Hi, joinery shops keep asking us for a power feeder: the three-roller kind on a column stand that bolts to a spindle moulder, saw table or planer and pushes boards past the cutter, so hands stay away from it. I expect to sell 3,000 a year.

It has to feed stock from 10 to 130 mm thick, and a piece only 160 mm long must never lose drive on its way through. Each roller should press with 150 N and still cope with 10 mm of difference in level, without marking planed wood. The pull along the board should be 400 N. Feed speeds should start at 4 m/min or slower and go up to at least 55, in six steps or more, forward and reverse. Some jobs need the rollers on top of the board, others need them standing upright to push against a fence, so one machine must do both. The head must move in and out by at least 300 mm by hand, and it must stay put at any setting while it's pushing.

The machine tables are drilled for four M10 bolts on 108 x 77 mm. Keep it under 780 mm above the table in its normal feeding position, because of the extraction ducts, and under 50 kg so two people can lift it on. Supply is 230 V single-phase with a 450 W motor, wired through the host machine's contactor so that its stop button stops the feeder too. It lives in sawdust and runs through a whole shift; the electrics need IP54.

## Design

**What the wood asks of the stand and drive**

Three rollers at 150 N push the head up with 450 N, and the board pushes back with 400 N. On 120 mm rollers that pull takes 400 x 0.06 = 24 N m. The stand also carries these forces at full reach, where small clamps suffer most.

**1. Roller pitch follows the shortest board**

The rollers stand 142 and 128 mm apart, so a 160 mm piece always touches one. Two rollers over the same 271 mm would drop it. The tyres are natural rubber, 60 mm wide, bonded to die-cast hubs, to spare planed faces.

**2. Each roller swings about its own driving sprocket**

A roller on a vertical slide would change its chain's centre distance by about 2 mm over the travel and need a tensioner. I hang each roller in a swing case, 42.7 mm from its pivot, with the chain inside. The centre distance stays fixed. A 25-degree swing gives 18 mm of travel, and a slot in the housing stops the axle's tail at both ends.

A 4.5 mm torsion spring round each pivot gives 147 N mm per degree. Preloaded 35 degrees, it makes 5.1 N m, or 128 N at the roller. At full lift it makes 8.8 N m, or 208 N. The operator sets the head about 6 mm down on the board to reach 150 N.

**3. One motor, one worm, two pairs of gears**

Three motors would need three reductions and three sets of switching. One upright motor drives a 34:1 worm in oil. The worm turns the drive through a right angle, so the motor stands on the head instead of sticking out behind it.

A two-speed motor (1,400 and 2,800 rpm) and two gear pairs, 26/32 and 14/44, each usable both ways round, give eight speeds. With an 11/17 chain they are 3.2, 6.4, 8.2, 12.4, 16.3, 24.7, 31.6 and 63.1 m/min. A single-speed motor would leave four. The cam switch selects motor speed and direction; the gears are changed by hand.

I take 0.57 as the drive's efficiency, still to be measured:

- At 24.7 m/min: 400 N x 0.41 m/s / 0.57 = 290 W, of 450 W.
- At 31.6 m/min on the 300 W winding: 300 x 0.57 / 0.53 = about 325 N.
- At 63.1 m/min: 450 x 0.57 / 1.05 = about 240 N.

The worst running torque on the wheel shaft is 40 N m, at 31.6 m/min; a start can ask half as much again. The drive chain carries 15.5 N m / 16.9 mm = 920 N, about a tenth of the 8.9 kN that breaks 06B chain. Its life under 920 / 28 = 33 MPa on the pins has still to be worked out.

**4. Tubes and screws set the head's place**

Column and arm are 48 mm steel tubes with a 38.1 mm bore. Solid bars would add 10.8 kg and break the mass limit. At full reach, 450 N upward and 400 N sideways act up to 648 mm outside the cross block, which bends the arm with about 65 MPa.

M16 x 2 screws with 100 mm cranks move the head 245 mm up and down and 335 mm in and out. A rack would be quicker, but the head would drop when its clamp is loosened. The price is 2 mm a turn.

The feed tries to roll the arm in its block with 400 x 0.356 = 142 N m. The 5.5 mm dog of a set screw alone would press the keyway with about 350 MPa, near the tube's yield. A bronze key on that dog spreads the load on the keyway to 107 MPa. The dog would still press the key's own hole with about 400 MPa, so the arm's clamp must be tight before feeding. In case it is forgotten, the key needs a second dog to halve that pressure, which isn't in the model yet.

**5. A 45-degree joint stands the rollers up**

Half a turn about an axis leaning 45 degrees brings the roller axes from level to upright. A plain hinge along the feed, at the same place, would have to hold 450 x 0.144 = 65 N m of roller pressure. The leaning axis sees about 32 N m.

Tilt and swivel are cones of 5 degrees a side. A 12 kN pull from an M12 screw holds about 106 N m at a friction of 0.12. Such cones stick, so a nut locked on each screw jacks them apart when it is undone.

**6. Materials and processes at 3,000 a year**

- Base, cross block, knuckle, elbow and end caps: sand-cast ductile iron. The slit clamps must flex, which grey iron does badly.
- Housing, gearbox cover, swing cases and roller hubs: die-cast aluminium with draft. The housing's bores and faces are machined after casting.
- Change gears and sprockets: sintered steel. Eight small sprockets a feeder make 24,000 a year. They share one double-D bore, 15 mm with 12 mm across flats.
- Shafts, post, worm and carriers: turned C45. Pivot tubes and countershaft are case-hardened 16MnCr5, because needles run on them.
- Worm wheel: phosphor bronze, hobbed to the worm.
- Back cover: laser-cut, tapped and bent 1.5 mm sheet. Switch box and lid: moulded flame-retardant ABS.

Bought: motor, cam switch, capacitor, chains, bearings, bushes, seals and fasteners.

**7. Wiring stays on the motor**

Switch, capacitor and terminals sit in a box on the motor, so only the supply cord has to follow the head as it moves. The cord enters through a gland and is connected on site, behind the host's contactor. A sponge cord seals the lid and gaskets seal the motor opening and the switch.

**Assembly**

1. Clamp the column in the base; add cross block, lift screw, cap and crank.
2. Slide in the arm with its key; add its screw, cap and crank.
3. Pin the worm to the motor shaft; fit, wire and close the switch box.
4. Build the three swing cases with their rollers.
5. Put wheel and shaft in the housing, then wind the worm down into mesh and bolt on the motor.
6. Screw in the tilt post; close the gearbox and fill it with oil.
7. Fit countershaft, swing cases and springs, then the rear chains with their sprockets, the gears and the back cover.
8. Join the cones and pinch the knuckle on the arm.

**Service**

A roller comes off with one screw from the front, with its case closed. Two M6 hexagon socket screws free the back cover for a gear change, and the spare gears are stowed on its posts. Knobs would bare the gears and chains without a tool. The screws hang by thin necks in tapped holes, so they stay with the cover. Worn chains are replaced.

**Check against the brief**

The key's second dog asked for above, and the springs' extra preload, the second clamp screws, the wider swivel and the swing cases' sealed bearings asked for below, aren't in the model that follows yet. All of them hold up its release, the bearings too, because the housing's die depends on them.

- Stock 10 to 130 mm: met; the tyres' undersides can be set anywhere from the table to 154 mm above it.
- 160 mm pieces: met; the largest pitch is 142 mm, or 147 mm with both cases lifted level.
- 150 N with 10 mm of level difference: met at standstill once set 6 mm down, which leaves 12 mm. At first touch it is 128 N. While feeding, the pull shifts the pressure by about 25 N a roller, up or down with the direction of feed; to be tested. Either way at least one roller is left with 125 N, so the springs need about 7 degrees more preload; a deeper setting alone would leave only 9 mm for differences in level.
- No marks on planed wood: to be tested.
- 400 N pull: the motor gives it up to 24.7 m/min; missed at 31.6 and 63.1, which are for light stock. At 63.1 it would take 400 x 1.05 / 0.57 = about 740 W: does the buyer accept less pull at these two speeds, or want a bigger motor, whose weight may break the 50 kg? Grip is to be tested: at 150 N a roller it needs a friction of 0.89, at full spring travel 0.64. A short piece under one roller gets only about a third of the pull. If the tyres slip, or a third is too little, the springs must press harder than the 150 N asked: does the buyer allow that?
- Speeds: met, eight from 3.2 to 63.1 m/min, both ways.
- Flat and upright rollers: met. The head is raised fully before it is turned over.
- In-and-out travel: met, 335 mm.
- Staying put: missed at the far end. With upright rollers beyond a fully extended arm, the feed line lies 0.85 m from the column and asks 341 N m, to which the roller pressure adds up to 34. I estimate 230 to 275 N m for the column's clamps pulled tight, so 400 N is safe only to 0.5 or 0.6 m. Flat rollers at full reach, 0.76 m out, ask 303 N m, which is too much as well. Upright rollers also ask up to 103 N m of the swivel, close to its 106. The base and the cross block each need a second clamp screw on the column, for 2 x 230 = 460 N m against 341 + 34 = 375. The swivel needs a cone half as wide again, for 1.5 x 106 = 159 N m; both add weight, and a pull at full reach must prove them. Room for four bars to turn round the column, and a knuckle and elbow to suit the wider cone, have still to be laid out. What the arm's clamp and the knuckle's pinch bolt hold against the feed's 142 N m of roll must be calculated too.
- Table bolts: met, 11 mm holes on 108 x 77.
- Height: met, 684 mm over the lift grip.
- Mass: to be weighed. The pieces add up to about 45 kg, and I put the second clamp screws and the wider swivel at 2 more, which makes 47 of the 50.
- 230 V, 450 W, host's stop: met; the motor is rated 230 V and 450 W at 2,800 rpm, and its cord is wired behind the host's contactor.
- IP54 and a full shift: to be tested, above all the oil's temperature. The countershaft's needle bearings are sealed at their outer ends, because sawdust would shorten the life of open ones. Life in sawdust is missed at the swing cases, whose greased needle bearings have no seals. Sealed ones must replace them, and may need longer bosses, which would push the rear chains, the gears and the back cover further back.
- 3,000 a year: the processes are chosen for it; tooling cost and suppliers' capacity aren't shown and need quotes.

design.py (build123d, millimetres) builds the pieces and their assembly, and ends with product, the parts list, where each made piece names the folder of its shop programs. Its other words: bodies: what moves as one, the first standing still; joins: how the copies of a body hold; joints: a tree, each at 0 in the pose drawn; holds_by: the pair that keeps a setting, or hand, or load; stops: copies that meet at the end of a range; couples: gears, screws, belts and cables; springs: their two ends; cables: drawn only; order: each copy with the way it comes from, and how far; show: about six seconds of the product at work; stands: false if it is held, hung or bolted down; mounted: what a wall, door or bench holds; yearly: how many are made in a year; spec: the ratings, loads, sizes and flows of such a product; drives: what moves each axis; tools: tool points with their payload. Part 1 of 4:

FILE: design.py
"""Three-roller woodworking power feeder on a column stand."""

import functools
import math

from build123d import *


UP = (Align.CENTER, Align.CENTER, Align.MIN)
CUT = Mode.SUBTRACT
PLAY = 0.05  # a running fit, taken off the shaft
GRIP_FIT = 0.05  # a press fit, added to the shaft
END_PLAY = 0.2
LEAD_IN = 0.5
SAND_DRAFT, SAND_STOCK = 1.5, 2.5
SAW_D, SLIT = 125, 3  # the clamps' slits keep the shape of the slitting saw
TAP_DRILL = {4: 3.3, 5: 4.2, 6: 5, 8: 6.8, 10: 8.5, 12: 10.2, 16: 14}
CLEAR = {4: 4.5, 5: 5.5, 6: 6.6, 8: 9, 10: 11, 12: 13}
PITCH = {4: 0.7, 5: 0.8, 6: 1, 8: 1.25, 10: 1.5, 12: 1.75, 16: 2}  # threads and knurls are drawn as plain cylinders

# The stand: the origin lies under the column, the arm points to -x.
TUBE_D, TUBE_BORE = 48, 38.1  # ground from pipe 48.3 x 5.1
ARM_Y, ARM_Z = -60, 385
COLUMN_FOOT, COLUMN_TOP = 15, 580
ARM_TIP, ARM_TAIL, SWIVEL_X = -440, 204, -479
LIFT_RANGE, REACH_RANGE = (-120, 125), (-135, 200)  # at the top the lift crank just passes over the arm's clamp screw
KEYWAY_W, KEYWAY_DEEP = 5.7, 3.5  # a keyway in each tube guides it and ends its travel
GUIDE_M, GUIDE_DOG, GUIDE_L = 8, (5.5, 4), (20, 12)  # dog-point set screws ISO 4028
GUIDE_Z, GUIDE_X, GUIDE_SEAT = (26, -73), -50, 33
GUIDE_KEY, GUIDE_KEY_PLAY = (8, 3, 28), 0.1  # a bronze key on the arm's dog takes the head's roll on flat flanks

BASE_X, BASE_Y, BASE_T, BASE_CORNER = 75, 57, 25, (68, 51)
BASE_HOLES, BASE_HOLE_D = (108, 77), 11  # table bolts M10
SOCKET_R, SOCKET_TOP, SOCKET_LIP = 45, 127, 31
BASE_LUG, BASE_LUG_R, BASE_LUG_HALF = (42, 96), 17, 24
BASE_SLIT_Z, BASE_SLIT_X, BASE_SAW_X = 73, 23, 82
BASE_JAW_Y = (6, 32)  # the cross slit runs right across the back, where the jaw is thinned to a spring

SLEEVE = [(38, 0), (15, 34.5), (-15, 34.5), (-38, 0), (-15, -34.5), (15, -34.5)]  # six-sided section round the arm
BLOCK_X, BLOCK_Z = (-110, 45), (-84, 37)
BLOCK_FLAT, BLOCK_LIP = 35, 33
ARM_RELIEF = 8  # the arm's bore is eased at its tail
NUT_R, REACH_NUT_X, LIFT_NUT_Z = 14, (-24, 30), (-20, 24)
LUG_R, LUG_OFF, LUG_HALF = 14, 37, 29  # pinch lugs
ARM_CLAMP_X, COLUMN_CLAMP_Z = -92, 14
ARM_SAW, ARM_JAW_SAW = (-126, -15), (-74.5, -12, -54)  # a slit along the arm's bore, and one across it that frees the lower jaw
BACK_SAW_Y = 82

CAP_R, CAP_EYE_R, CAP_T, CAP_SOCKET, CAP_HOLE = 30, 14, 24, 18, 12
CAP_PIN_D, CAP_PIN_L, CAP_PIN_Z = 5, 20, 11
SCREW_M, SCREW_OFF, SCREW_JOURNAL, JOURNAL_L, THRUST_T = 16, 48, 12, 47, 1
LIFT_THREAD, REACH_THREAD = 290, 395
COLLAR_D, COLLAR_L, KNURL_D, KNURL_L, COLLAR_BORE_L, CRANK_PIN = 24, 10, 22, 24, 26, 4
CRANK_R, CRANK_HUB_D, CRANK_H, CRANK_TOP, CRANK_WALL = 100, 30, 27.5, 24, 2.2
CRANK_END_D, CRANK_END_Z, CRANK_FLOOR = 21, (11, 26), 4
CRANK_RIB, CRANK_RIB_X = 1, (4, 15, 30, 46, 62, 77, 90, 100)  # zigzag ribs keep the open channel from twisting
GRIP_L, GRIP_D, SPINDLE_D, SPINDLE_L, SPINDLE_WASHER = 60, (18, 23, 22), 10, 50, 1.6
CLAMP_M, CLAMP_SHANK, CLAMP_D, CLAMP_L, CLAMP_HOLE_Z, WASHER_T = 12, 45, 19, 60, 40, 2.5
BAR_D, BAR_L, BAR_NECK, BAR_RING = 10, 168, 7.5, 5

# A ball plunger in each clamp screw keeps its bar where it is slid
BALL_PLUNGER_D = 6  # thread, M
BALL_PLUNGER_L = 14  # body length, without the nose
BALL_PLUNGER_NOSE = 3.5  # ball diameter
BALL_PLUNGER_S = 1  # stroke; the nose stands out as far
BALL_PLUNGER_SLOT = 1  # screwdriver slot's width; 0 with a hexagon socket
BALL_PLUNGER_HEX = 0  # hexagon socket across flats; 0 with a slot
BALL_PLUNGER_DEEP = 1.2  # depth of the slot or socket
PLUNGER_OUT = 0.6  # what is left of the stroke against the bar

KNUCKLE_X, KNUCKLE_R, KNUCKLE_Z = (22, 103), 26, (-44, 25)
PINCH_X, PINCH_HALF, PINCH_SEAT, RELIEF_X, RELIEF_D, KNUCKLE_SAW = 82, 31, 30, 36, 11, (88, -65)  # the slit opens into the relief hole through the whole wall
CONE_D, CONE_L, CONE_ANGLE, CONE_GAP = 34, 42, 5, 1
EJECTOR_ROOM, EJECTOR_Z, EJECTOR_H, EJECTOR_GAP = 26, 44, 6, 0.5  # a nut locked on each cone's screw meets the socket's roof, so unscrewing jacks the cone out
ELBOW_COLLAR_R, ELBOW_COLLAR_T, ELBOW_NECK_D, ELBOW_D = 27, 12, 29, 48
ELBOW_MOUTH, ELBOW_BACK, ELBOW_RIB = 15, 43, 2  # from where the swivel and tilt axes cross
TILT_LEAN, SWIVEL_RANGE, TILT_RANGE = 45, (-160, 65), (-190, 25)

# The head: x runs along the feed from the first roller, y back from the front, z up from the tyres' undersides.
HEAD_TURN, HEAD_Z = 36, 29
POST_X, SWIVEL_Y, ELBOW_Z = 154, 171, 239
POST_D, SHELF_Z, SHELF_T, POST_TOE, POST_SCREW_Y, POST_SCREW_X = 40, 170, 6, 91, 112, 9.5
KEY_HOLE = 11  # in the floor under each post screw: it passes the key and no finger
ROLLER_D, ROLLER_W, ROLLER_Y, HUB_D, HUB_RIBS = 120, 60, -3, 90, 9
HUB_NOSE, HUB_FLOOR, HUB_FLOOR_R, HUB_WALL, HUB_BOSS_END = 15, 24, 29, 3.5, 58

HOOD_FRONT, STEP_Y, BULKHEAD = -8, 78, (96, 100)
BAND_X, BAND_Y, BAND_TOP = (-14, 304), 102.5, 112  # the bulkhead is thicker along the pivots
RIM_Y, RIM_X = (188, 163), (184, 209)  # the back is deeper behind the gearbox
HOUSING_X, HOUSING_Z = (-80.5, 351), (26, 215.5)
SHOULDER_Z, SHOULDER_X = 76, -41  # where the left wall starts to curve, and where it meets the top
SLOPE_X, SLOPE_END_Z, TAIL_R = 68, 144, 112
HOOD_Z, HOOD_R, HOOD_T, SHELL_T = 168, 60, 2.5, 3.4
DIE_OUT, DIE_IN, DIE_STOCK = 0.6, 1.2, 0.5  # draft outside and on cores; machining stock
WINDOW_X, WINDOW_Z, WELL_Y, WELL_HALF = (124, 228), 169, (90, 159), 22
MOTOR_AT, PAD_Z = (14, 101), (212, 219)
PAD_GROOVE = (40, 50, 3)  # cored out under the motor's flange
FLANGE_D, SPIGOT_D, SPIGOT_L, FLANGE_PCD = 105, 70, 2.5, 85  # IEC 60072 face FT85

# Worm stage, change gears and chains
# The worm's room holds gear oil, and has no breather because the head is tilted; the oil is not drawn
MODULE, WHEEL_TEETH, WORM_LEAD, WORM_CENTRES, WORM_BACKLASH, BACKLASH = 2, 34, 6.3, 48, 0.35, 0.2
WHEEL_AT, WHEEL_OD, WHEEL_W, WHEEL_BORE, WHEEL_HUB = (MOTOR_AT[0] + WORM_CENTRES, 152), 74, 13, 20, (34, 6.5)
WHEEL_SEAT = WHEEL_BORE + 0.03  # r6: the wheel is pressed to its collar, which centres the throat on the worm
WORM_THREAD_L, WORM_RELIEF, WORM_HUB_D, WORM_TOP, WORM_BORE_L, WORM_PIN_Z = 28, 8, 29, 215, 37, 199
WHEEL_PD = WHEEL_TEETH * WORM_LEAD / math.pi
WORM_PD = 2 * WORM_CENTRES - WHEEL_PD
WORM_HELIX = math.degrees(math.atan(WORM_LEAD / math.pi / WORM_PD))
WORM_ROOM, WORM_FLOOR = 38, 136.5
DRUM_D, DRUM_BORE, DRUM_Y = 87, 78, 123
DRUM_FACE_D, EAR_FACE_W = 89, 14
COVER_T, COVER_SPIGOT, COVER_SCREWS = 5, 5, [(50, 0), (50, 90), (76, 180), (50, 285)]
PLUG_AT, PLUG_H = (31.5, 45), 8
BEARING_Y, BEARING, SEAL_Y, SEAL = 117, (17, 40, 12), 133, (17, 30, 7)  # 6203 and its lip seal
BEARING_JOURNAL, BEARING_SEAT = BEARING[0] + 0.01, BEARING[1] - 0.02  # k6 on the shaft, N7 in the cover
SEAL_TRACK, SEAL_CONE, SEAL_LAND, SEAL_MOUTH = SEAL[0] - PLAY, 3, 27, (0.35, 1)  # DIN 3760: h11 track, lead-ins on shaft and bore; the bearing passes clear over the track
NOSE_D, NOSE_Y, NOSE_BOSS = 12, (82, 92.5), 28
WHEEL_KEY, KEY_DEPTHS = (6, 18), (3.5, 2.8)  # DIN 6885
CHANGE_GEARS, SPARE_GEARS, SPARE_SHIFT, GEAR_W = (26, 32), (14, 44), 0.4, 12
SHAFT_D, SHAFT_FLATS, BUSH_D, BUSH_L, STUD_M, STUD_L, GEAR_WASHER = 15, 12, 17, 15, 10, 14.5, 2
CHAIN_P, CHAIN_ROLLER, CHAIN_PIN, CHAIN_H = 9.525, 6.35, 3.28, 8.26  # ISO 606 06B-1
CHAIN_WIDTHS = (5.72, 8.53, 10.7, 13.5)  # between and over the inner plates, over the outer plates, over the pins
SMALL_TEETH, LARGE_TEETH, TOOTH_W, SPROCKET_HUB, SPROCKET_L = 11, 17, 5.3, 22, 15
LINKS = {"case": 20, "short": 24, "long": 38, "drive": 26}
CHAIN_SLACK = 0.2  # the shafts stand so much nearer than a taut chain would hold them
ROW_Y = (67.5, 128.5, 143.5)  # front faces of the sprockets' hubs: in the swing cases, and two rows behind
ROWS_END, GEAR_SPACER_L = ROW_Y[2] + SPROCKET_L, 17
GEAR_Y = ROW_Y[2] + GEAR_SPACER_L  # the largest change gear clears the short chain
PIVOT_NEEDLES, COUNTER_NEEDLES, THRUST_WASHER = (25, 32, 12), (15, 21, 18), (15, 28, 1)  # drawn cups HK2512 and HK1518-RS, the latter with their seals outward, washer AS1528
NEEDLE_FIT, RACE_FIT, NEEDLE_SUNK = 0.03, 0.01, 0.3  # R7 in the housing, h6 on the hardened shaft
COUNTER_BOSS_D, COUNTER_BOSS_Y, COUNTER_LIP = 28, (88, ROW_Y[1] - THRUST_WASHER[2] - END_PLAY), (15.5, 2.5)
COUNTER_RUN_OUT = 1.6  # the countershaft's flats run out in this radius, between the sprocket and the seal's lip

# Swing cases, their pivots and springs
PIVOT_D, PIVOT_BOSS_D, PIVOT_BOSS_Y, PIVOT_BLEND, PIVOT_END = PIVOT_NEEDLES[0], 40, 123.5, 2, 128
DROOP, SWING = 19, 25
CASE_Y, CASE_SIDE, CASE_END, CASE_WALL, CASE_SCREW, CASE_BOSSES = (64.5, 83), 31, 26, 3, 27, (38, 23)
CASE_RIB, CASE_RIB_R, CASE_POCKET_R, CASE_BLEND = 3.5, 3, 4, 1.5  # two blended ribs between the bosses carry the overhung roller
SHEET_T, CASE_COVER_HOLE = 1.5, 28
AXLE_D, AXLE_M, AXLE_BOSS_Y, TAIL_D, TAIL_END, SLOT_W = 16, 12, 79, 9, 127, 10.5
AXLE_SHANK, AXLE_FIT, AXLE_PIN, AXLE_PIN_Y = 12, 0.03, (4, 20), 91  # pressed into its case and cross-pinned, so the roller's screw can't turn it
ROLLER_SCREW_AF, ROLLER_SCREW_HEAD, ROLLER_SCREW_L = 18, 8, 17.5
CARRIER_D, CARRIER_BORE, CARRIER_NECK, CARRIER_FLATS, CARRIER_DOG, CARRIER_DOG_D = 26, 18, 23, 22, 8, 24.5
SPRING_WIRE, SPRING_R, SPRING_PITCH, SPRING_TURNS, SPRING_LEG, SPRING_PRELOAD = 4.5, 24.5, 4.8, 3, 46, 35
RETAINER_D, RETAINER_BORE = 54, 25.4  # a disc under each tube's circlip keeps the coil on its boss
STAY_AT, STAY_L, STAY_D = [(-40, 68), (292, 80)], 50, 18  # posts for the back cover; each stows one spare gear, clear of the chains

# The motor's own frame has its origin in the flange's face.
MOTOR_CORE_D, MOTOR_FIN_D, MOTOR_FINS, MOTOR_FRAME_Z = 131, 148, 36, (31, 184)
COWL_D, COWL_TOP_D, COWL_Z = 155, 126, (181, 233, 256)
TIE_R, TIE_ANGLES, MOTOR_SHAFT_D, MOTOR_SHAFT_L = 72, (45, 135, 225, 315), 19, 40  # shaft end of IEC frame 80
BOX_W, BOX_Y, BOX_Z, BOX_WALL, BOX_DRAFT = 92, (79, 131, 159), (3, 27, 169), 2.5, 1
BOX_FILLET, BOX_ROUND, LID_NOOK_R, LID_SEAT_R = BOX_WALL / 2, 3.5, 1.4, 0.4  # where walls meet: inside, outside, beside the lid's wells and round its screws' heads
# The box is dust-tight: a foam gasket round the lead hole, a sponge cord in the lid's groove, a gasket under the switch
BOX_BOSS, LID_WELL, LID_FOOT_SCREW = (39, 100), (29, 159), (-7, 13)
LEAD_Z, LEAD_HOLE, LEAD_HOLE_R, GASKET_W, GASKET_T = 99, (57, 29), 3, 5, 2
BOX_SCREW_PITCH, BOX_FOOT = (54, 49), (8, 1.4)  # the feet stop the gasket's squeeze at 30 %
LID_BEAD, LID_STEP, LID_CORD, LID_GROOVE, BOX_TONGUE = 5, 1.7, 2, (1.1, 2.8), (1.4, 1.5)  # groove and tongue: how far in from the outline, and how deep or high
SWITCH_Y, GLAND_AT, CAPACITOR_AT, STRIP_AT = 105, (96, 21), (19, 107), (-19, 58)


def polar(r, angle, about=(0, 0)):
    return about[0] + r * math.cos(math.radians(angle)), about[1] + r * math.sin(math.radians(angle))


def bearing_to(a, b):
    return math.degrees(math.atan2(b[1] - a[1], b[0] - a[0]))


def tan(angle):
    return math.tan(math.radians(angle))


def pitch_radius(teeth):
    return CHAIN_P / 2 / math.sin(math.pi / teeth)


def chain_centres(n1, n2, links):
    """The distance at which a chain of so many links lies taut on two sprockets."""
    centres = (links - (n1 + n2) / 2) * CHAIN_P / 2
    for _ in range(8):
        a = math.asin((pitch_radius(n1) - pitch_radius(n2)) / centres)
        centres = (links - n1 * (0.5 + a / math.pi) - n2 * (0.5 - a / math.pi)) * CHAIN_P / 2 / math.cos(a)
    return centres


CASE_L, SHORT_RUN, LONG_RUN = (chain_centres(SMALL_TEETH, SMALL_TEETH, LINKS[k]) - CHAIN_SLACK for k in ("case", "short", "long"))
DRIVE_RUN = chain_centres(LARGE_TEETH, SMALL_TEETH, LINKS["drive"]) - CHAIN_SLACK
CASE_ANGLES = (180 + DROOP, -DROOP, -DROOP)  # the first case points against the other two
FIRST_PIVOT = polar(CASE_L, DROOP, (0, ROLLER_D / 2))
PIVOTS = [(FIRST_PIVOT[0] + x, FIRST_PIVOT[1]) for x in (0, SHORT_RUN, SHORT_RUN + LONG_RUN)]
ROLLERS = [polar(CASE_L, a, p) for a, p in zip(CASE_ANGLES, PIVOTS)]
GEAR_CENTRES, WHEEL_SPAN = MODULE * sum(CHANGE_GEARS) / 2, math.dist(FIRST_PIVOT, WHEEL_AT)
DRIVE_ANGLE = bearing_to(FIRST_PIVOT, WHEEL_AT) + math.degrees(math.acos((DRIVE_RUN**2 + WHEEL_SPAN**2 - GEAR_CENTRES**2) / (2 * DRIVE_RUN * WHEEL_SPAN)))
COUNTER_AT = polar(DRIVE_RUN, DRIVE_ANGLE, FIRST_PIVOT)
ELBOW_DROP = ARM_Z + KNUCKLE_Z[0] - HEAD_Z - ELBOW_Z
CONE_TIP_D = CONE_D - 2 * CONE_L * tan(CONE_ANGLE)


def section(points):
    """Half a round piece, as (radius, z) corners, ready to revolve about z. A third number is the radius of an arc to the next corner."""
    with BuildSketch(Plane.XZ) as half:
        with BuildLine():
            for a, b in zip(points, [*points[1:], points[0]]):
                RadiusArc(a[:2], b[:2], a[2]) if len(a) > 2 else Line(a, b[:2])
        make_face()
    return half.sketch


def stepped(*steps, start=0, bore=0, edge=LEAD_IN):
    """The corners of a shaft from (diameter, end) steps, with a chamfer at each end and on each outer shoulder that has room for one."""
    points, z, sizes = [(bore / 2, start)], start, [0, *(d for d, _ in steps), 0]
    for (d, end), before, after in zip(steps, sizes, sizes[2:]):
        points += [(d / 2 - edge, z), (d / 2, z + edge)] if d - before > 5 * edge else [(d / 2, z)]
        points += [(d / 2, end - edge), (d / 2 - edge, end)] if d - after > 5 * edge else [(d / 2, end)]
        z = end
    return points + [(bore / 2, z)]


def rod(d, start, end):
    """A plain cylinder between two points: a hole, a pin or a core print."""
    way = Vector(end) - Vector(start)
    return Solid.make_cylinder(d / 2, way.length, Plane(start, z_dir=way))


def cone(d, start, end, draft):
    """A drafted boss or core, d across at its start; a positive draft narrows it."""
    way = Vector(end) - Vector(start)
    return Solid.make_cone(d / 2, d / 2 - way.length * tan(draft), way.length, Plane(start, z_dir=way))


def mouth(d, at, way, edge=LEAD_IN):
    """The lead-in chamfer of a bore that starts at a face and runs along way."""
    return Solid.make_cone(d / 2 + edge, d / 2 - edge, 2 * edge, Plane(at, z_dir=way))


def slab(x, y, z):
    return Solid.make_box(abs(x[1] - x[0]), abs(y[1] - y[0]), abs(z[1] - z[0]), Plane((min(x), min(y), min(z))))


def drafted(plan, way, draft):
    """A plan drawn out along way; a positive draft narrows it, a negative one widens it."""
    rim, way = plan.faces()[0].outer_wire(), Vector(way)
    if draft < 0:
        rim, way = rim.offset_2d(-way.length * tan(draft), Kind.INTERSECTION).moved(Location(way)), -way
    frame = Plane(rim.center(CenterOf.BOUNDING_BOX), z_dir=way)
    rim = frame.to_local_coords(rim)
    with BuildPart() as solid:
        turned = Face(rim).normal_at().Z < 0
        extrude(Face(rim.mirror(Plane.XZ) if turned else rim), amount=way.length, taper=abs(draft))
        if turned:
            mirror(about=Plane.XZ, mode=Mode.REPLACE)
    return frame.location * solid.part


def parted(plan, below, above, draft=SAND_DRAFT):
    """A plan that lies in the parting, drawn out to both sides with draft."""
    up = plan.faces()[0].normal_at()
    return drafted(plan, up * above, draft) + drafted(plan, up * -below, draft)


def outline(points, radius=0, plane=Plane.XY):
    clockwise = sum(a[0] * b[1] - a[1] * b[0] for a, b in zip(points, [*points[1:], points[0]])) < 0
    with BuildSketch(plane) as shape:
        with BuildLine():
            Polyline(*(points[::-1] if clockwise else points), close=True)
        make_face()
        if radius:
            fillet(shape.vertices(), radius)
    return shape.sketch


def double_d(d, flats, plane=Plane.XY):
    """The section that keys sprockets, gears and rollers: a circle with two flats, which face y."""
    with BuildSketch(plane) as shape:
        Circle(d / 2)
        Rectangle(d + 2, flats, mode=Mode.INTERSECT)
    return shape.sketch


def flats(across, z, run_out=0):
    """What two flats take off a shaft between two heights; they may run out in a radius below the first."""
    cuts = [slab((-20, 20), (side * across / 2, side * 20), (z[0] - run_out, z[1])) for side in (-1, 1)]
    return [cut.fillet(run_out, cut.edges().filter_by(Axis.X).group_by(Axis.Z)[0]) for cut in cuts] if run_out else cuts


def saw_cut(at, axis):
    half = Vector(axis) * SLIT / 2
    return rod(SAW_D, Vector(at) - half, Vector(at) + half)


@functools.cache
def base_casting():
    """Parted through the corners of its socket, y = 0."""
    (cx, cy), (lx, lz) = BASE_CORNER, BASE_LUG
    with BuildPart() as casting:
        with BuildSketch(Plane.XY.offset(-SAND_STOCK - 2)) as plate:
            with BuildLine():
                ThreePointArc((cx, -cy), (BASE_X, 0), (cx, cy))
                ThreePointArc((cx, cy), (0, BASE_Y), (-cx, cy))
                ThreePointArc((-cx, cy), (-BASE_X, 0), (-cx, -cy))
                ThreePointArc((-cx, -cy), (0, -BASE_Y), (cx, -cy))
            make_face()
            fillet(plate.vertices(), 15)
        extrude(amount=BASE_T + SAND_STOCK + 2)
        fillet(casting.edges().group_by(Axis.Z)[-1], 3)
        fall = 60 * tan(1.1)
        crown = [(-60, -SAND_STOCK), (0, -SAND_STOCK - fall), (60, -SAND_STOCK), (60, BASE_T - fall), (0, BASE_T), (-60, BASE_T - fall)]
        extrude(outline(crown, plane=Plane.YZ), amount=80, both=True, mode=Mode.INTERSECT)
        with BuildPart():
            extrude(outline([polar(SOCKET_R, 60 * k) for k in range(6)], 4, Plane.XY.offset(15)), amount=SOCKET_TOP - 10, taper=1.7)
            revolve(section([(0, 0), (46, 0), (46, SOCKET_TOP - 12), (SOCKET_LIP, SOCKET_TOP), (SOCKET_LIP - 4, SOCKET_TOP + SAND_STOCK), (0, SOCKET_TOP + SAND_STOCK + 1)]), mode=Mode.INTERSECT)
        fillet(casting.edges().filter_by(lambda e: abs(e.center().Z - BASE_T) < 1.5 and math.hypot(e.center().X, e.center().Y) < SOCKET_R + 1 and math.hypot(e.center().X, e.center().Y) > 35), 4)
        back = [(BASE_JAW_Y[1], BASE_SLIT_Z), (SOCKET_R, BASE_SLIT_Z - 1), (SOCKET_R, SOCKET_TOP + 5), (BASE_JAW_Y[1], SOCKET_TOP + 5)]
        extrude(outline(back, plane=Plane.YZ), amount=SOCKET_R, both=True, mode=CUT)
        with BuildPart() as lug:
            with BuildSketch(Plane.XZ, mode=Mode.PRIVATE) as plan:
                with Locations((lx - 10, lz)):
                    SlotCenterToCenter(20, 2 * BASE_LUG_R)
            add(parted(plan.sketch, BASE_LUG_HALF + 1.5, BASE_LUG_HALF))
            fillet(lug.edges().group_by(Axis.Y)[0], 2)
    return casting.part


def make_base():
    (lx, lz), half = BASE_LUG, BASE_LUG_HALF
    with BuildPart() as base:
        add(base_casting())
        add([slab((-90, 90), (-70, 70), z) for z in ((-9, 0), (SOCKET_TOP, SOCKET_TOP + 9))], mode=CUT)
        add([rod(TUBE_D, (0, 0, COLUMN_FOOT), (0, 0, SOCKET_TOP)), mouth(TUBE_D, (0, 0, SOCKET_TOP), (0, 0, -1), 1)], mode=CUT)
        add(rod(TUBE_D - 8, (0, 0, 0), (0, 0, COLUMN_FOOT)), mode=CUT)
        with GridLocations(*BASE_HOLES, 2, 2):
            Cylinder(BASE_HOLE_D / 2, BASE_T, align=UP, mode=CUT)
        add([rod(22, (lx, half, lz), (lx, 45, lz)), rod(CLEAR[CLAMP_M], (lx, 0, lz), (lx, half, lz)), rod(CLAMP_M, (lx, -half, lz), (lx, 0, lz))], mode=CUT)
        with BuildSketch(Plane.XZ):
            with Locations((BASE_SAW_X, lz + 50)):
                SlotCenterToCenter(100, SAW_D, rotation=90)
        extrude(amount=SLIT / 2, both=True, mode=CUT)
        level = (BASE_SLIT_Z - SLIT / 2, BASE_SLIT_Z + SLIT / 2)
        add([slab((BASE_SLIT_X, 60), (-50, 50), level), slab((-60, 60), (BASE_JAW_Y[0], 50), level)], mode=CUT)
    return base.part


def keyway_for(first, last, wide, guide):
    """The centres of a keyway's round ends, and its width, for a guide of that length whose middle stops at first and last."""
    reach = (guide - wide) / 2
    return first - reach, last + reach, wide


COLUMN_KEYWAY = keyway_for(ARM_Z + GUIDE_Z[1] + LIFT_RANGE[0] - COLUMN_FOOT, ARM_Z + GUIDE_Z[0] + LIFT_RANGE[1] - COLUMN_FOOT, KEYWAY_W, GUIDE_DOG[0])
ARM_KEYWAY = keyway_for(GUIDE_X - REACH_RANGE[1] - ARM_TIP, GUIDE_X - REACH_RANGE[0] - ARM_TIP, GUIDE_KEY[0] + GUIDE_KEY_PLAY, GUIDE_KEY[2])


def make_guide_key():
    wide, thick, length = GUIDE_KEY
    with BuildPart() as key:
        with BuildSketch():
            SlotOverall(length, wide)
        extrude(amount=thick)
        Hole((GUIDE_DOG[0] + GUIDE_KEY_PLAY) / 2)
    return key.part


def tube_profile(length):
    return stepped((TUBE_D - PLAY, length), bore=TUBE_BORE, edge=1)


def stand_tube(length, keyway, pin_side):
    """The keyway faces +x; the cap's pin lies on the same side or opposite."""
    pin_z, (first, last, wide) = length - CAP_SOCKET + CAP_PIN_Z, keyway
    with BuildPart() as tube:
        revolve(section(tube_profile(length)))
        with BuildSketch(Plane.YZ.offset(TUBE_D / 2 - KEYWAY_DEEP)):
            with Locations((0, (first + last) / 2)):
                SlotCenterToCenter(last - first, wide, rotation=90)
        extrude(amount=KEYWAY_DEEP, mode=CUT)
        add(rod(CAP_PIN_D, (0, 0, pin_z), (pin_side * TUBE_D, 0, pin_z)), mode=CUT)
    return tube.part


def make_column():
    return stand_tube(COLUMN_TOP - COLUMN_FOOT, COLUMN_KEYWAY, 1)


def make_arm():
    return stand_tube(ARM_TAIL - ARM_TIP, ARM_KEYWAY, -1)


def sleeve(x0, x1, y):
    """The six-sided sleeve round the arm, with a cast chamfer and machining stock at each end."""
    ends = [(0, x0 - 4), (25, x0 - 4), (41, x0 + 4), (41, x1 - 4), (25, x1 + 4), (0, x1 + 4)]
    stock = [(x + way * (SAND_STOCK + 0.9 - abs(z) * tan(2)), way * z) for x, way in ((x0, -1), (x1, 1)) for z in (-40, 0, 40)]
    with BuildPart() as barrel:
        extrude(outline(SLEEVE, 5, Plane((x0 - 6, y, 0), x_dir=(0, 1, 0), z_dir=(1, 0, 0))), amount=x1 - x0 + 12)
        revolve(outline([(x, y + r) for r, x in ends]), axis=Axis((0, y, 0), (1, 0, 0)), mode=Mode.INTERSECT)
        extrude(outline(stock, plane=Plane.XZ.offset(-y)), amount=45, both=True, mode=Mode.INTERSECT)
    return barrel.part


def lug_plan(at, toward, length):
    with BuildSketch() as plan:
        with Locations(polar(length / 2, toward, at)):
            SlotCenterToCenter(length, 2 * LUG_R, rotation=toward)
    return plan.sketch


@functools.cache
def block_casting():
    """Its origin is on the column's axis at the arm's height, where it is parted."""
    (z0, z1), (x0, x1) = BLOCK_Z, REACH_NUT_X
    with BuildPart() as casting:
        add(parted(outline([polar(BLOCK_FLAT / math.cos(math.pi / 6) + 1.5, 30 + 60 * k) for k in range(6)], 5), 6 - z0, 6 + z1, 1.1))
        lips = [(0, z0 - SAND_STOCK), (BLOCK_LIP - 3, z0 - SAND_STOCK), (BLOCK_LIP, z0), (44, z0 + 7), (44, z1 - 6), (BLOCK_LIP, z1), (BLOCK_LIP - 3, z1 + SAND_STOCK), (0, z1 + SAND_STOCK)]
        revolve(section(lips), mode=Mode.INTERSECT)
        add(sleeve(*BLOCK_X, ARM_Y))
        with BuildPart() as reach_nut:
            extrude(outline([(x0 - 1, ARM_Y - NUT_R - 1), (x0 - 1, ARM_Y + NUT_R + 1), (x1 + 1, ARM_Y + NUT_R + 1), (x1 + 1, ARM_Y - NUT_R - 1)], 3, Plane.XY.offset(-20)),
                    amount=SCREW_OFF + NUT_R - 21, dir=(0, 0, -1), taper=SAND_DRAFT)
            chamfer(reach_nut.edges().group_by(Axis.Z)[0], 1.5)
        add(parted(lug_plan((-SCREW_OFF, 0), 0, 16), -LIFT_NUT_Z[0], LIFT_NUT_Z[1]))
        add(parted(lug_plan((ARM_CLAMP_X, ARM_Y + LUG_OFF), -90, 20), LUG_HALF, LUG_HALF + 1.5))
        column_lug = [(-LUG_HALF, 15), (LUG_HALF + 2.5, 15), (LUG_HALF + 2.5, LUG_OFF + LUG_R), (-LUG_HALF, LUG_OFF + LUG_R)]
        add(parted(outline(column_lug, 4), 4, COLUMN_CLAMP_Z + LUG_R))
    return casting.part


def make_cross_block():
    (x0, x1), (z0, z1), (nx0, nx1) = BLOCK_X, BLOCK_Z, REACH_NUT_X
    arm_lug, lug = (ARM_CLAMP_X, ARM_Y + LUG_OFF), (LUG_OFF, COLUMN_CLAMP_Z)
    with BuildPart() as block:
        add(block_casting())
        add([rod(70, (x, ARM_Y, 0), (x + way * 6, ARM_Y, 0)) for x, way in ((x0, -1), (x1, 1))], mode=CUT)
        add([rod(70, (0, 0, z), (0, 0, z + way * 6)) for z, way in ((z0, -1), (z1, 1))], mode=CUT)
        add([rod(TUBE_D, (x0, ARM_Y, 0), (x1, ARM_Y, 0)), rod(TUBE_D, (0, 0, z0), (0, 0, z1))], mode=CUT)
        add([rod(TUBE_D + 1, (x1, ARM_Y, 0), (x1 - ARM_RELIEF, ARM_Y, 0)), mouth(TUBE_D + 1, (x1, ARM_Y, 0), (-1, 0, 0)), mouth(TUBE_D, (0, 0, z0), (0, 0, 1), 1)], mode=CUT)
        add([rod(SCREW_M, (-SCREW_OFF, 0, LIFT_NUT_Z[0]), (-SCREW_OFF, 0, LIFT_NUT_Z[1])), rod(SCREW_M, (nx0 - 2, ARM_Y, -SCREW_OFF), (nx1 + 2, ARM_Y, -SCREW_OFF))], mode=CUT)
        add([rod(22, (*arm_lug, LUG_HALF), (*arm_lug, 40)), rod(CLEAR[CLAMP_M], (*arm_lug, 0), (*arm_lug, LUG_HALF)), rod(CLAMP_M, (*arm_lug, -LUG_HALF - 4), (*arm_lug, 0))], mode=CUT)
        add([rod(22, (LUG_HALF, *lug), (40, *lug)), rod(CLEAR[CLAMP_M], (0, *lug), (LUG_HALF, *lug)), rod(CLAMP_M, (-LUG_HALF - 4, *lug), (0, *lug))], mode=CUT)
        for z in GUIDE_Z:
            add([rod(2 * GUIDE_M, (GUIDE_SEAT, 0, z), (40, 0, z)), rod(GUIDE_M, (20, 0, z), (GUIDE_SEAT, 0, z))], mode=CUT)
        add(rod(GUIDE_M, (GUIDE_X, ARM_Y, -36), (GUIDE_X, ARM_Y, -20)), mode=CUT)
        add([saw_cut((*ARM_SAW, 0), (0, 0, 1)), saw_cut(ARM_JAW_SAW, (1, 0, 0)), slab((-SLIT / 2, SLIT / 2), (BACK_SAW_Y - SAW_D / 2, 60), BLOCK_Z)], mode=CUT)
    return block.part


@functools.cache
def cap_casting():
    """The socket opens downward at z = 0; the screw's eye lies toward -x."""
    a = math.degrees(math.acos((CAP_R - CAP_EYE_R) / SCREW_OFF))
    eye = (-SCREW_OFF, 0)
    with BuildPart() as casting:
        with BuildSketch(Plane.XY.offset(-SAND_STOCK)):
            with BuildLine():
                ThreePointArc(polar(CAP_R, 180 + a), (CAP_R, 0), polar(CAP_R, 180 - a))
                Line(polar(CAP_R, 180 - a), polar(CAP_EYE_R, 180 - a, eye))
                ThreePointArc(polar(CAP_EYE_R, 180 - a, eye), polar(CAP_EYE_R, 180, eye), polar(CAP_EYE_R, 180 + a, eye))
                Line(polar(CAP_EYE_R, 180 + a, eye), polar(CAP_R, 180 + a))
            make_face()
        extrude(amount=CAP_T - 0.9 + SAND_STOCK, taper=1.1)
        fillet(casting.edges().group_by(Axis.Z)[-1], 2)
        add(cone(COLLAR_D - 1, (*eye, CAP_T - 1), (*eye, CAP_T + SAND_STOCK), 5))
    return casting.part


def make_end_cap():
    eye = (-SCREW_OFF, 0)
    with BuildPart() as cap:
        add(cap_casting())
        Box(4 * SCREW_OFF, 4 * CAP_R, CAP_T, align=UP, mode=Mode.INTERSECT)
        Cylinder(TUBE_D / 2, CAP_SOCKET, align=UP, mode=CUT)
        Cylinder(CAP_HOLE / 2, CAP_T, align=UP, mode=CUT)
        add([mouth(TUBE_D, (0, 0, 0), (0, 0, 1)), rod(SCREW_JOURNAL, (*eye, 0), (*eye, CAP_T)), mouth(SCREW_JOURNAL, (*eye, 0), (0, 0, 1))], mode=CUT)
        add(rod(CAP_PIN_D, (0, 0, CAP_PIN_Z), (CAP_R, 0, CAP_PIN_Z)), mode=CUT)
    return cap.part


CRANK_PIN_Z = THRUST_T + CAP_T + END_PLAY + COLLAR_L / 2


def lead_screw_profile(thread):
    """The shoulder lies at z = 0, the thread below it."""
    r, j = SCREW_M / 2, (SCREW_JOURNAL - PLAY) / 2
    return [(0, -thread), (r - 1.5, -thread), (r, 1.5 - thread), (r, 0), (j, 0), (j, JOURNAL_L - LEAD_IN), (j - LEAD_IN, JOURNAL_L), (0, JOURNAL_L)]


def lead_screw(thread):
    with BuildPart() as screw:
        revolve(section(lead_screw_profile(thread)))
        add(rod(CRANK_PIN, (0, -10, CRANK_PIN_Z), (0, 10, CRANK_PIN_Z)), mode=CUT)
    return screw.part


def make_lift_screw():
    return lead_screw(LIFT_THREAD)


def make_reach_screw():
    return lead_screw(REACH_THREAD)


CRANK_HUB_PROFILE = stepped((COLLAR_D, 0), (KNURL_D, KNURL_L), start=-COLLAR_L)


def drill_point(d, at, way):
    return Solid.make_cone(d / 2, 0, d / 2 / tan(59), Plane(at, z_dir=way))


def make_crank_hub():
    """The steel hub that the crank is moulded round, knurled above z = 0."""
    floor = COLLAR_BORE_L - COLLAR_L
    with BuildPart() as hub:
        revolve(section(CRANK_HUB_PROFILE))
        add([rod(SCREW_JOURNAL, (0, 0, -COLLAR_L), (0, 0, floor)), drill_point(SCREW_JOURNAL, (0, 0, floor), (0, 0, 1))], mode=CUT)
        add(rod(CRANK_PIN, (0, -15, -COLLAR_L / 2), (0, 15, -COLLAR_L / 2)), mode=CUT)
    return hub.part


CRANK_PARTING = CRANK_TOP - 1.5


def make_crank():
    """A ribbed channel, open underneath, between the hub and the grip's boss."""
    end, (z0, z1), wide, narrow = (CRANK_R, 0), CRANK_END_Z, 11.5, 8.5
    with BuildPart() as crank:
        with BuildPart() as arm:
            plan = outline([(0, -wide), (CRANK_R, -narrow), (CRANK_R, narrow), (0, wide)], plane=Plane.XY.offset(CRANK_PARTING))
            add(parted(plan, CRANK_PARTING, CRANK_TOP - CRANK_PARTING, 1))
            fillet(arm.edges().group_by(Axis.Z)[-1].sort_by(SortBy.LENGTH)[-2:], 1.2)
            extrude(outline([(0, 2), (CRANK_R + 1, z0 + 1), (CRANK_R + 1, -1), (0, -1)], plane=Plane.XZ), amount=20, both=True, mode=CUT)
            knots = [(x, (-1) ** k * (wide + (narrow - wide) * x / CRANK_R - CRANK_WALL + CRANK_RIB / 2)) for k, x in enumerate(CRANK_RIB_X)]
            for corners in zip(knots, knots[1:], knots[2:]):
                with BuildSketch() as pocket:
                    add(outline(corners))
                    offset(amount=-CRANK_RIB / 2, kind=Kind.INTERSECTION)
                    Circle(CRANK_HUB_D / 2, mode=CUT)
                    fillet(pocket.vertices(), 0.9)
                extrude(amount=CRANK_TOP - CRANK_WALL, taper=0.6, mode=CUT)
        for at, d, low, high in (((0, 0), CRANK_HUB_D, 0, CRANK_H), (end, CRANK_END_D, z0, z1)):
            with BuildPart() as boss:
                add([cone(d, (*at, CRANK_PARTING), (*at, z), 1) for z in (low, high)])
                fillet(boss.edges().group_by(Axis.Z)[-1], 1.5)
        revolve(section(CRANK_HUB_PROFILE), mode=CUT)
        extrude(outline([polar(7.8, 60 * k, end) for k in range(6)], plane=Plane.XY.offset(z0)), amount=z1 - z0 - CRANK_FLOOR, taper=0.7, mode=CUT)  # traps the spindle's nut
        add(cone(8.3, (*end, z0), (*end, z1), 0.5), mode=CUT)
    return crank.part


def make_grip():
    (foot, belly, top), bore, seat = (d / 2 for d in GRIP_D), SPINDLE_D / 2 + 0.15, SPINDLE_L - 1
    with BuildPart() as grip:
        with BuildSketch(Plane.XZ):
            with BuildLine():
                ThreePointArc((foot, 0), (10.5, 22), (belly, GRIP_L - 9))
                Polyline((belly, GRIP_L - 9), (top + 0.2, GRIP_L - 1), (top - 0.6, GRIP_L), (8.6, GRIP_L), (8.4, seat), (bore, seat), (bore + 0.3, seat / 2), (bore + 0.55, 0), (foot, 0))
            make_face()
        revolve()
    return grip.part


CLAMP_PROFILE = [(0, -CLAMP_SHANK), (CLAMP_M / 2 - 1.2, -CLAMP_SHANK), (CLAMP_M / 2, 1.2 - CLAMP_SHANK), (CLAMP_M / 2, 0), (CLAMP_D / 2 - LEAD_IN, 0), (CLAMP_D / 2, LEAD_IN),
                 (CLAMP_D / 2, CLAMP_L - 3, -3), (CLAMP_D / 2 - 3, CLAMP_L), (0, CLAMP_L)]


def make_clamp_screw():
    with BuildPart() as screw:
        revolve(section(CLAMP_PROFILE))
        add([rod(BAR_D + 0.2, (-12, 0, CLAMP_HOLE_Z), (12, 0, CLAMP_HOLE_Z)), rod(BALL_PLUNGER_D, (0, 0, CLAMP_HOLE_Z), (0, 0, CLAMP_L))], mode=CUT)
    return screw.part


BAR_GROOVE = (9.2, 1.1)  # for a snap ring DIN 7993 A10
BAR_END = [(0, 0), (3, 0, -2), (BAR_D / 2, 2), (BAR_D / 2, 8), (BAR_NECK / 2, 10), (BAR_D / 2, 22)]
BAR_PROFILE = BAR_END + [(r, BAR_L - z, *before[2:]) for (r, z, *_), before in zip(BAR_END[::-1], [*BAR_END[-2::-1], ()])]


def make_clamp_bar():
    with BuildPart() as bar:
        revolve(section(BAR_PROFILE))
        for z in (BAR_RING, BAR_L - BAR_RING):
            revolve(section([(r, z + k * BAR_GROOVE[1] / 2) for r, k in ((BAR_GROOVE[0] / 2, -1), (6, -1), (6, 1), (BAR_GROOVE[0] / 2, 1))]), mode=CUT)
    return bar.part


def cone_socket(back):
    """The seat of a cone, from its mouth at z = 0, past the room for the ejector nut, to the face that the clamp screw bears on."""
    room, hole, roof = EJECTOR_ROOM / 2, CLEAR[CLAMP_M] / 2, EJECTOR_Z + EJECTOR_H + EJECTOR_GAP
    return [(0, 0), (CONE_D / 2 + LEAD_IN, 0), (CONE_D / 2 - LEAD_IN * tan(CONE_ANGLE), LEAD_IN), (room, (CONE_D / 2 - room) / tan(CONE_ANGLE)), (room, roof), (hole, roof), (hole, back), (0, back)]


CONE_PROFILE = [(CONE_D / 2 + CONE_GAP * tan(CONE_ANGLE), -CONE_GAP), (CONE_TIP_D / 2 + tan(CONE_ANGLE), CONE_L - 1), (CONE_TIP_D / 2 - 1, CONE_L), (0, CONE_L)]
CONE_TAPPED, CONE_DRILLED = 24, 30


def blind_thread(m, at, way, tapped, drilled):
    at, way = Vector(at), Vector(way)
    return [rod(m, at, at + way * tapped), rod(TAP_DRILL[m], at, at + way * drilled), drill_point(TAP_DRILL[m], at + way * drilled, way)]


@functools.cache
def knuckle_casting():
    """Its origin is where the swivel's axis crosses the arm's; it is parted at z = 0."""
    (x0, x1), (z0, z1) = KNUCKLE_X, KNUCKLE_Z
    with BuildPart() as casting:
        with BuildPart():
            add(parted(outline([(x0 + 1, -10), (x0 + 1, -39), (x1 - 4, -39), (x1 - 4, -10)], 3), 40, 40))
            side = [(x0, 10), (x0 + 26, 10), (PINCH_X - 12, PINCH_HALF - 2), (x1, PINCH_HALF - 2)]
            extrude(outline(side + [(x, -z) for x, z in side[::-1]], plane=Plane.XZ), amount=50, mode=Mode.INTERSECT)
        add(sleeve(x0, x1, 0))
        with BuildPart() as lug:
            add(parted(lug_plan((PINCH_X, -LUG_OFF), 90, 24), PINCH_HALF, PINCH_HALF + 1.5))
            fillet(lug.edges().group_by(Axis.Z)[0], 2.5)
        with BuildPart():
            add([cone(2 * KNUCKLE_R, (0, 0, 0), (0, 0, z), SAND_DRAFT) for z in (z0 - SAND_STOCK, z1 + SAND_STOCK)])
        add(parted(outline([(0, -25), (x0 + 8, -19), (x0 + 8, 19), (0, 25)], 3), 31, z1 - 1))
    return casting.part


def make_knuckle():
    x1, (z0, z1), lug = KNUCKLE_X[1], KNUCKLE_Z, (PINCH_X, -LUG_OFF)
    with BuildPart() as knuckle:
        add(knuckle_casting())
        add([rod(70, (x1, 0, 0), (x1 + 6, 0, 0)), rod(54, (0, 0, z0), (0, 0, z0 - 6)), rod(54, (0, 0, z1), (0, 0, z1 + 15))], mode=CUT)
        add([rod(TUBE_D, (ARM_TIP - SWIVEL_X, 0, 0), (x1, 0, 0)), mouth(TUBE_D, (x1, 0, 0), (-1, 0, 0), 1), rod(TUBE_D - 8, (RELIEF_X - 7, 0, 0), (x1, 0, 0))], mode=CUT)
        revolve(section([(r, z + z0) for r, z in cone_socket(z1 - z0)]), mode=CUT)
        add([rod(PINCH_SEAT, (*lug, PINCH_HALF), (*lug, 40)), rod(CLEAR[CLAMP_M], (*lug, 0), (*lug, PINCH_HALF)), rod(CLAMP_M, (*lug, -PINCH_HALF - 4), (*lug, 0))], mode=CUT)
        add(rod(RELIEF_D, (RELIEF_X, -45, 0), (RELIEF_X, -10, 0)), mode=CUT)
        with BuildSketch(Plane.XY.offset(-SLIT / 2)):
            with Locations((KNUCKLE_SAW[0] + 50, KNUCKLE_SAW[1])):
                SlotCenterToCenter(100, SAW_D)
        extrude(amount=SLIT, mode=CUT)
    return knuckle.part


ELBOW_SOCKET = Location((0, 0, -ELBOW_DROP), (-TILT_LEAN, 0, 0)) * Pos(0, 0, -ELBOW_MOUTH)


@functools.cache
def elbow_casting():
    """Its origin is in the knuckle's lower face; it is parted at x = 0."""
    r, top, low, back = ELBOW_D / 2, -CONE_GAP, -CONE_GAP - ELBOW_COLLAR_T, ELBOW_MOUTH + ELBOW_BACK
    with BuildPart() as casting:
        revolve(section([(0, -ELBOW_DROP + 8), (ELBOW_NECK_D / 2, -ELBOW_DROP + 12), (ELBOW_NECK_D / 2, low - 4, 3), (ELBOW_NECK_D / 2 + 2.8, low - 1), (ELBOW_COLLAR_R - 3, low, -3.2), (ELBOW_COLLAR_R, low + 3),
                         (ELBOW_COLLAR_R, top + SAND_STOCK), (CONE_D / 2 + SAND_STOCK, top + SAND_STOCK + 1), (CONE_TIP_D / 2 + SAND_STOCK, CONE_L + SAND_STOCK), (0, CONE_L + SAND_STOCK + 1)]))
        socket = section([(0, -SAND_STOCK - 1), (r, -SAND_STOCK), (r, back - 14), (r - 7, back + SAND_STOCK), (0, back + SAND_STOCK + 1)])
        revolve(ELBOW_SOCKET * socket, axis=Axis.Z.located(ELBOW_SOCKET))
        edge = ELBOW_NECK_D / 2 + ELBOW_RIB
        rib = [(0, -edge), (2 * ELBOW_RIB, 2 * ELBOW_RIB - edge), (-2 * ELBOW_RIB, 2 * ELBOW_RIB - edge)]  # down the neck, along the parting
        extrude(outline(rib, plane=Plane.XY.offset(-ELBOW_DROP + 10)), amount=ELBOW_DROP - 9 + low)
    return casting.part


def make_elbow():
    back = ELBOW_MOUTH + ELBOW_BACK
    with BuildPart() as elbow:
        add(elbow_casting())
        revolve(section([(30, -CONE_GAP), *CONE_PROFILE, (0, CONE_L + 6), (30, CONE_L + 6)]), mode=CUT)
        add(blind_thread(CLAMP_M, (0, 0, CONE_L), (0, 0, -1), CONE_TAPPED, CONE_DRILLED), mode=CUT)
        revolve(ELBOW_SOCKET * section(cone_socket(back)), axis=Axis.Z.located(ELBOW_SOCKET), mode=CUT)
        add([ELBOW_SOCKET * rod(52, (0, 0, 0), (0, 0, -6)), ELBOW_SOCKET * rod(36, (0, 0, back), (0, 0, back + 5))], mode=CUT)
    return elbow.part


POST_IN_HEAD = Location((POST_X, SWIVEL_Y, ELBOW_Z), (-TILT_LEAN, 0, 0)) * Pos(0, 0, -ELBOW_MOUTH)
POST_FOOT = ELBOW_MOUTH - (ELBOW_Z - SHELF_Z) / math.cos(math.radians(TILT_LEAN))
POST_PROFILE = [(0, POST_FOOT - POST_D / 2), (POST_D / 2, POST_FOOT - POST_D / 2), (POST_D / 2, -CONE_GAP - LEAD_IN), (POST_D / 2 - LEAD_IN, -CONE_GAP), *CONE_PROFILE]
POST_SCREWS = [(POST_X + side * POST_SCREW_X, POST_SCREW_Y) for side in (-1, 1)]


def make_tilt_post():
    """It leans out of a well in the housing."""
    from_head = POST_IN_HEAD.inverse()
    with BuildPart() as post:
        revolve(section(POST_PROFILE))
        add(blind_thread(CLAMP_M, (0, 0, CONE_L), (0, 0, -1), CONE_TAPPED, CONE_DRILLED), mode=CUT)
        add([from_head * slab((POST_X - 30, POST_X + 30), y, z) for y, z in (((40, 180), (SHELF_Z - 40, SHELF_Z)), ((40, POST_TOE), (SHELF_Z - 40, SHELF_Z + 40)))], mode=CUT)
        for at in POST_SCREWS:
            add([from_head * hole for hole in blind_thread(10, (*at, SHELF_Z), (0, 0, 1), 16, 20)], mode=CUT)
    return post.part


def across(y):
    """A sketch plane across the housing, seen from the front: its x is x, its y is z."""
    return Plane.XZ.offset(-y)


def drawn(plan, y, draft):
    """A plan across the housing, drawn along y as far as y; a positive draft narrows it."""
    return drafted(plan, (0, y - plan.faces()[0].center().Y, 0), draft)


def boss(d, at, y0, y1, draft=DIE_IN):
    return cone(d, (at[0], y0, at[1]), (at[0], y1, at[1]), draft)


def bore(d, at, y0, y1):
    return rod(d, (at[0], y0, at[1]), (at[0], y1, at[1]))


def slope_z(x):
    """The height of the housing's sloping top."""
    return HOUSING_Z[1] + (x - SLOPE_X) * (SLOPE_END_Z - HOUSING_Z[1]) / (HOUSING_X[1] - SLOPE_X)

def housing_plan(y, inset=0, foot=HOUSING_Z[0]):
    """The housing's outline at its back, or that outline set in by a wall."""
    (x0, x1), top = HOUSING_X, HOUSING_Z[1]
    with BuildSketch(across(y)) as plan:
        with BuildLine():
            Polyline((x0, SHOULDER_Z), (x0, foot), (x1, foot), (x1, SLOPE_END_Z), (SLOPE_X, top), (SHOULDER_X, top))
            TangentArc((SHOULDER_X, top), (x0, SHOULDER_Z), tangent=(0, 1), tangent_from_first=False)
        make_face()
        fillet(plan.vertices().sort_by_distance((x1, SLOPE_END_Z, 0))[0], TAIL_R)
        fillet(plan.vertices().sort_by_distance((SLOPE_X, top, 0))[0], 30)
        fillet(plan.vertices().sort_by_distance((SHOULDER_X, top, 0))[0], 8)
        if inset:
            offset(amount=-inset, kind=Kind.INTERSECTION)
    return plan.sketch


def hood_plan(y, top, left, radius):
    """All that lies under the hood's crown and inside its left corner."""
    with BuildSketch(across(y)) as plan:
        with BuildLine():
            Polyline((left, -20), (400, -20), (400, top), (left, top), close=True)
        make_face()
        fillet(plan.vertices().sort_by_distance((left, top, 0))[0], radius)
    return plan.sketch


def tail_slot(pivot, angle, y):
    """The slot in which a roller axle's tail swings; its ends are the suspension's stops."""
    slack, half = math.degrees((SLOT_W - TAIL_D) / 2 / CASE_L), SLOT_W / 2 + (y - BULKHEAD[0]) * tan(3)
    first = (angle if angle < 90 else angle - SWING) + slack
    turns = [first + k * (SWING / 2 - slack) for k in range(3)]
    with BuildSketch(across(y)) as plan:
        with BuildLine():
            for way in (1, -1):
                end = turns[::way][-1]
                ThreePointArc(*[polar(CASE_L + way * half, a, pivot) for a in turns[::way]])
                ThreePointArc(*[polar(way * half, end + a, polar(CASE_L, end, pivot)) for a in (0, 90, 180)])
        make_face()
    return plan.sketch.wire()


def gearbox_plan(y):
    (mx, _), half = MOTOR_AT, WORM_ROOM / 2 + 4
    with BuildSketch(across(y)) as plan:
        with Locations(WHEEL_AT):
            Circle(DRUM_D / 2)
        with Locations((mx, WORM_FLOOR - 3.5)):
            RectangleRounded(2 * half, 100, 5, align=(Align.CENTER, Align.MIN))
    return plan.sketch


def web(start, end, wide):
    """A web that ties a boss to the gearbox's wall."""
    with BuildSketch(across(DRUM_Y - 1)) as plan:
        with Locations((Vector(start) + Vector(end)) / 2):
            SlotCenterToCenter(math.dist(start, end), wide, rotation=bearing_to(start, end))
    return plan.sketch


def pivot_boss(at):
    """It blends into the bulkhead's thick band."""
    top, r = PIVOT_BOSS_Y + DIE_STOCK, PIVOT_BOSS_D / 2
    foot, toe = r + (top - BAND_Y - PIVOT_BLEND) * tan(1.5), BAND_Y + PIVOT_BLEND
    profile = [(0, BULKHEAD[1]), (foot + PIVOT_BLEND, BULKHEAD[1]), (foot + PIVOT_BLEND, BAND_Y, PIVOT_BLEND + 0.1), (foot, toe), (r, top), (0, top)]
    return Plane((at[0], 0, at[1]), z_dir=(0, 1, 0)).location * turned(profile)


def well():
    """The pocket that the tilt post stands in, drawn by the top slide."""
    (y0, y1), half = WELL_Y, WELL_HALF
    with BuildSketch(Plane.XY.offset(SHELF_Z + DIE_STOCK)) as plan:
        with Locations((POST_X, (y0 + y1) / 2)):
            Rectangle(2 * half, y1 - y0)
        fillet(plan.vertices().group_by(Axis.Y)[-1], 6)
        fillet(plan.vertices().group_by(Axis.Y)[0], 4)
    return drafted(plan.sketch, (0, 0, 60), -1.5)


def worm_room():
    with BuildSketch(Plane.XY.offset(WORM_FLOOR)) as plan:
        with Locations(MOTOR_AT):
            RectangleRounded(WORM_ROOM - 2, WORM_ROOM - 4, 3)
    return drafted(plan.sketch, (0, 0, 100), -1)


def pad_pockets():
    """The motor's pad is cored out under the flange."""
    (inner, outer, deep), top = PAD_GROOVE, PAD_Z[1] + 2
    with BuildPart() as pockets:
        revolve(section([(inner, PAD_Z[1] - deep), (outer - 0.5, PAD_Z[1] - deep), (outer, top), (inner - 0.5, top)]))
        add([cone(13, (*p, top), (*p, PAD_Z[0]), -5) for p in (polar(FLANGE_PCD / 2, a) for a in TIE_ANGLES)], mode=CUT)
        add(cone(SPIGOT_D - 0.8, (0, 0, top), (0, 0, PAD_Z[1] - SPIGOT_L + 0.2), 5))
        add([cone(CLEAR[6] - 0.6, (*p, top), (*p, PAD_Z[0] + 1), 3) for p in (polar(FLANGE_PCD / 2, a) for a in TIE_ANGLES)])
    return Pos(*MOTOR_AT) * pockets.part


COVER_HOLES = [polar(r, a, WHEEL_AT) for r, a in COVER_SCREWS]
FLANGE_HOLES = [polar(FLANGE_PCD / 2, a, MOTOR_AT) for a in TIE_ANGLES]
STAY_Y = [y - STAY_L for y in RIM_Y]
COUNTER_FLOOR = COUNTER_BOSS_Y[0] + COUNTER_LIP[1]
WEBS = [(polar(r - 8, a, WHEEL_AT), polar(r, a, WHEEL_AT), 6) for r, a in COVER_SCREWS]
COUNTER_NOOK = (5, polar(COUNTER_BOSS_D / 2, 42, COUNTER_AT))  # where the boss meets the gearbox, the corner is cast full
RIM = [(-120, RIM_Y[0]), *zip(RIM_X, RIM_Y), (400, RIM_Y[1])]


@functools.cache
def housing_rooms():
    """What the dies form inside: under the hood from the front, and the chain room from the back."""
    (front, back), deep, (mx, _) = BULKHEAD, RIM_Y[0], MOTOR_AT
    wall = HOOD_T + (deep - HOOD_FRONT) * tan(DIE_OUT)
    with BuildPart() as hood:
        with BuildSketch(across(HOOD_FRONT - 1)) as plan:
            add(Plane.XZ.to_local_coords(housing_plan(0, wall, -10)))
            add(Plane.XZ.to_local_coords(hood_plan(0, HOOD_Z - HOOD_T, HOUSING_X[0] + wall + 1, HOOD_R - HOOD_T)), mode=Mode.INTERSECT)
        add(drawn(plan.sketch, front, 1))
        add(drawn(gearbox_plan(front + 1), STEP_Y - 0.5, 2), mode=CUT)
        add(drawn(outline([(-100, WORM_FLOOR - 3), (mx, WORM_FLOOR - 3), (mx, 200), (-100, 200)], 0, across(front + 1)), STEP_Y, 2), mode=CUT)
        add([boss(COUNTER_BOSS_D, COUNTER_AT, COUNTER_BOSS_Y[0], front + 1, -2), boss(*COUNTER_NOOK, COUNTER_BOSS_Y[0] + 1, front + 1, -2)], mode=CUT)
    with BuildPart() as room:
        add(drawn(housing_plan(deep + 1, SHELL_T), STEP_Y + 4, DIE_IN))
        ledges = [(-100, 0), (-100, WORM_FLOOR + 1), (mx, WORM_FLOOR + 1), (mx, HOOD_Z), (WINDOW_X[0] - 4, HOOD_Z), (WINDOW_X[0] - 4, 230), (400, 230), (400, 0)]
        add(drawn(outline(ledges, 0, across(back)), STEP_Y, -DIE_IN), mode=CUT)
        add(drawn(gearbox_plan(DRUM_Y + DIE_STOCK), STEP_Y, -1), mode=CUT)
        shelf = [(POST_X + x * (WELL_HALF + 4.5), z) for x, z in ((-1, SHELF_Z - SHELF_T - 0.3), (1, SHELF_Z - SHELF_T - 0.3), (1, 230), (-1, 230))]
        add(drawn(outline(shelf, 4, across(WELL_Y[1] + 4.5)), back - 1, -1), mode=CUT)
        band = [(BAND_X[0], 0), (BAND_X[1], 0), (BAND_X[1], BAND_TOP), (BAND_X[0], BAND_TOP)]
        add(drawn(outline(band, 12, across(BAND_Y)), back - 1, -45), mode=CUT)
        add([pivot_boss(p) for p in PIVOTS], mode=CUT)
        add(boss(COUNTER_BOSS_D, COUNTER_AT, COUNTER_BOSS_Y[1] + DIE_STOCK, back - 1, -1.5), mode=CUT)
        add([boss(9, p, DRUM_Y + DIE_STOCK, STEP_Y, -0.6) for p in COVER_HOLES], mode=CUT)
        add([drawn(web(*ends), STEP_Y, -0.7) for ends in WEBS] + [boss(*COUNTER_NOOK, DRUM_Y - 1, back - 1, -1)], mode=CUT)
        add([boss(14, p, y + DIE_STOCK, back - 1, -1.5) for p, y in zip(STAY_AT, STAY_Y)], mode=CUT)
    with BuildPart() as drum:
        add(boss(DRUM_BORE - 2 * DIE_STOCK, WHEEL_AT, DRUM_Y + 2, STEP_Y + 3.5, 1.2))
        add(boss(NOSE_BOSS - 2, WHEEL_AT, NOSE_Y[1] + DIE_STOCK, STEP_Y, -3), mode=CUT)
    with BuildPart() as window:
        x0, x1 = WINDOW_X
        add(drawn(outline([(x0, WINDOW_Z), (x1, WINDOW_Z), (x1, slope_z(x1) - 3.6), (x0, slope_z(x0) - 4.6)], 0.8, across(STEP_Y - 1)), front, 1.5))
    return hood.part, room.part, drum.part, window.part


@functools.cache
def housing_skin():
    """The outside: hood, step, sloping back and the motor's pad."""
    with BuildPart() as skin:
        add(drawn(housing_plan(RIM_Y[0]), HOOD_FRONT, DIE_OUT))
        with BuildPart(mode=CUT):
            add(slab((-120, 400), (HOOD_FRONT - 1, STEP_Y), (100, 240)))
            add(drawn(hood_plan(HOOD_FRONT - 2, HOOD_Z, HOUSING_X[0] + 2, HOOD_R), STEP_Y + 1, -DIE_OUT), mode=CUT)
        extrude(outline([*RIM[1:], (400, 200), (RIM_X[0] - 12, 200)]), amount=240, mode=CUT)
        with BuildPart():
            add(Pos(*MOTOR_AT) * Rot(Z=90) * cone(FLANGE_D + 1, (0, 0, PAD_Z[0] - 1), (0, 0, PAD_Z[1] + DIE_STOCK), 3))
            extrude(outline([(40, PAD_Z[0] - 2), (40, PAD_Z[0] + 31 * tan(DIE_OUT)), (160, PAD_Z[0] - 89 * tan(DIE_OUT))], plane=Plane.YZ), amount=100, both=True, mode=CUT)
    return skin.part
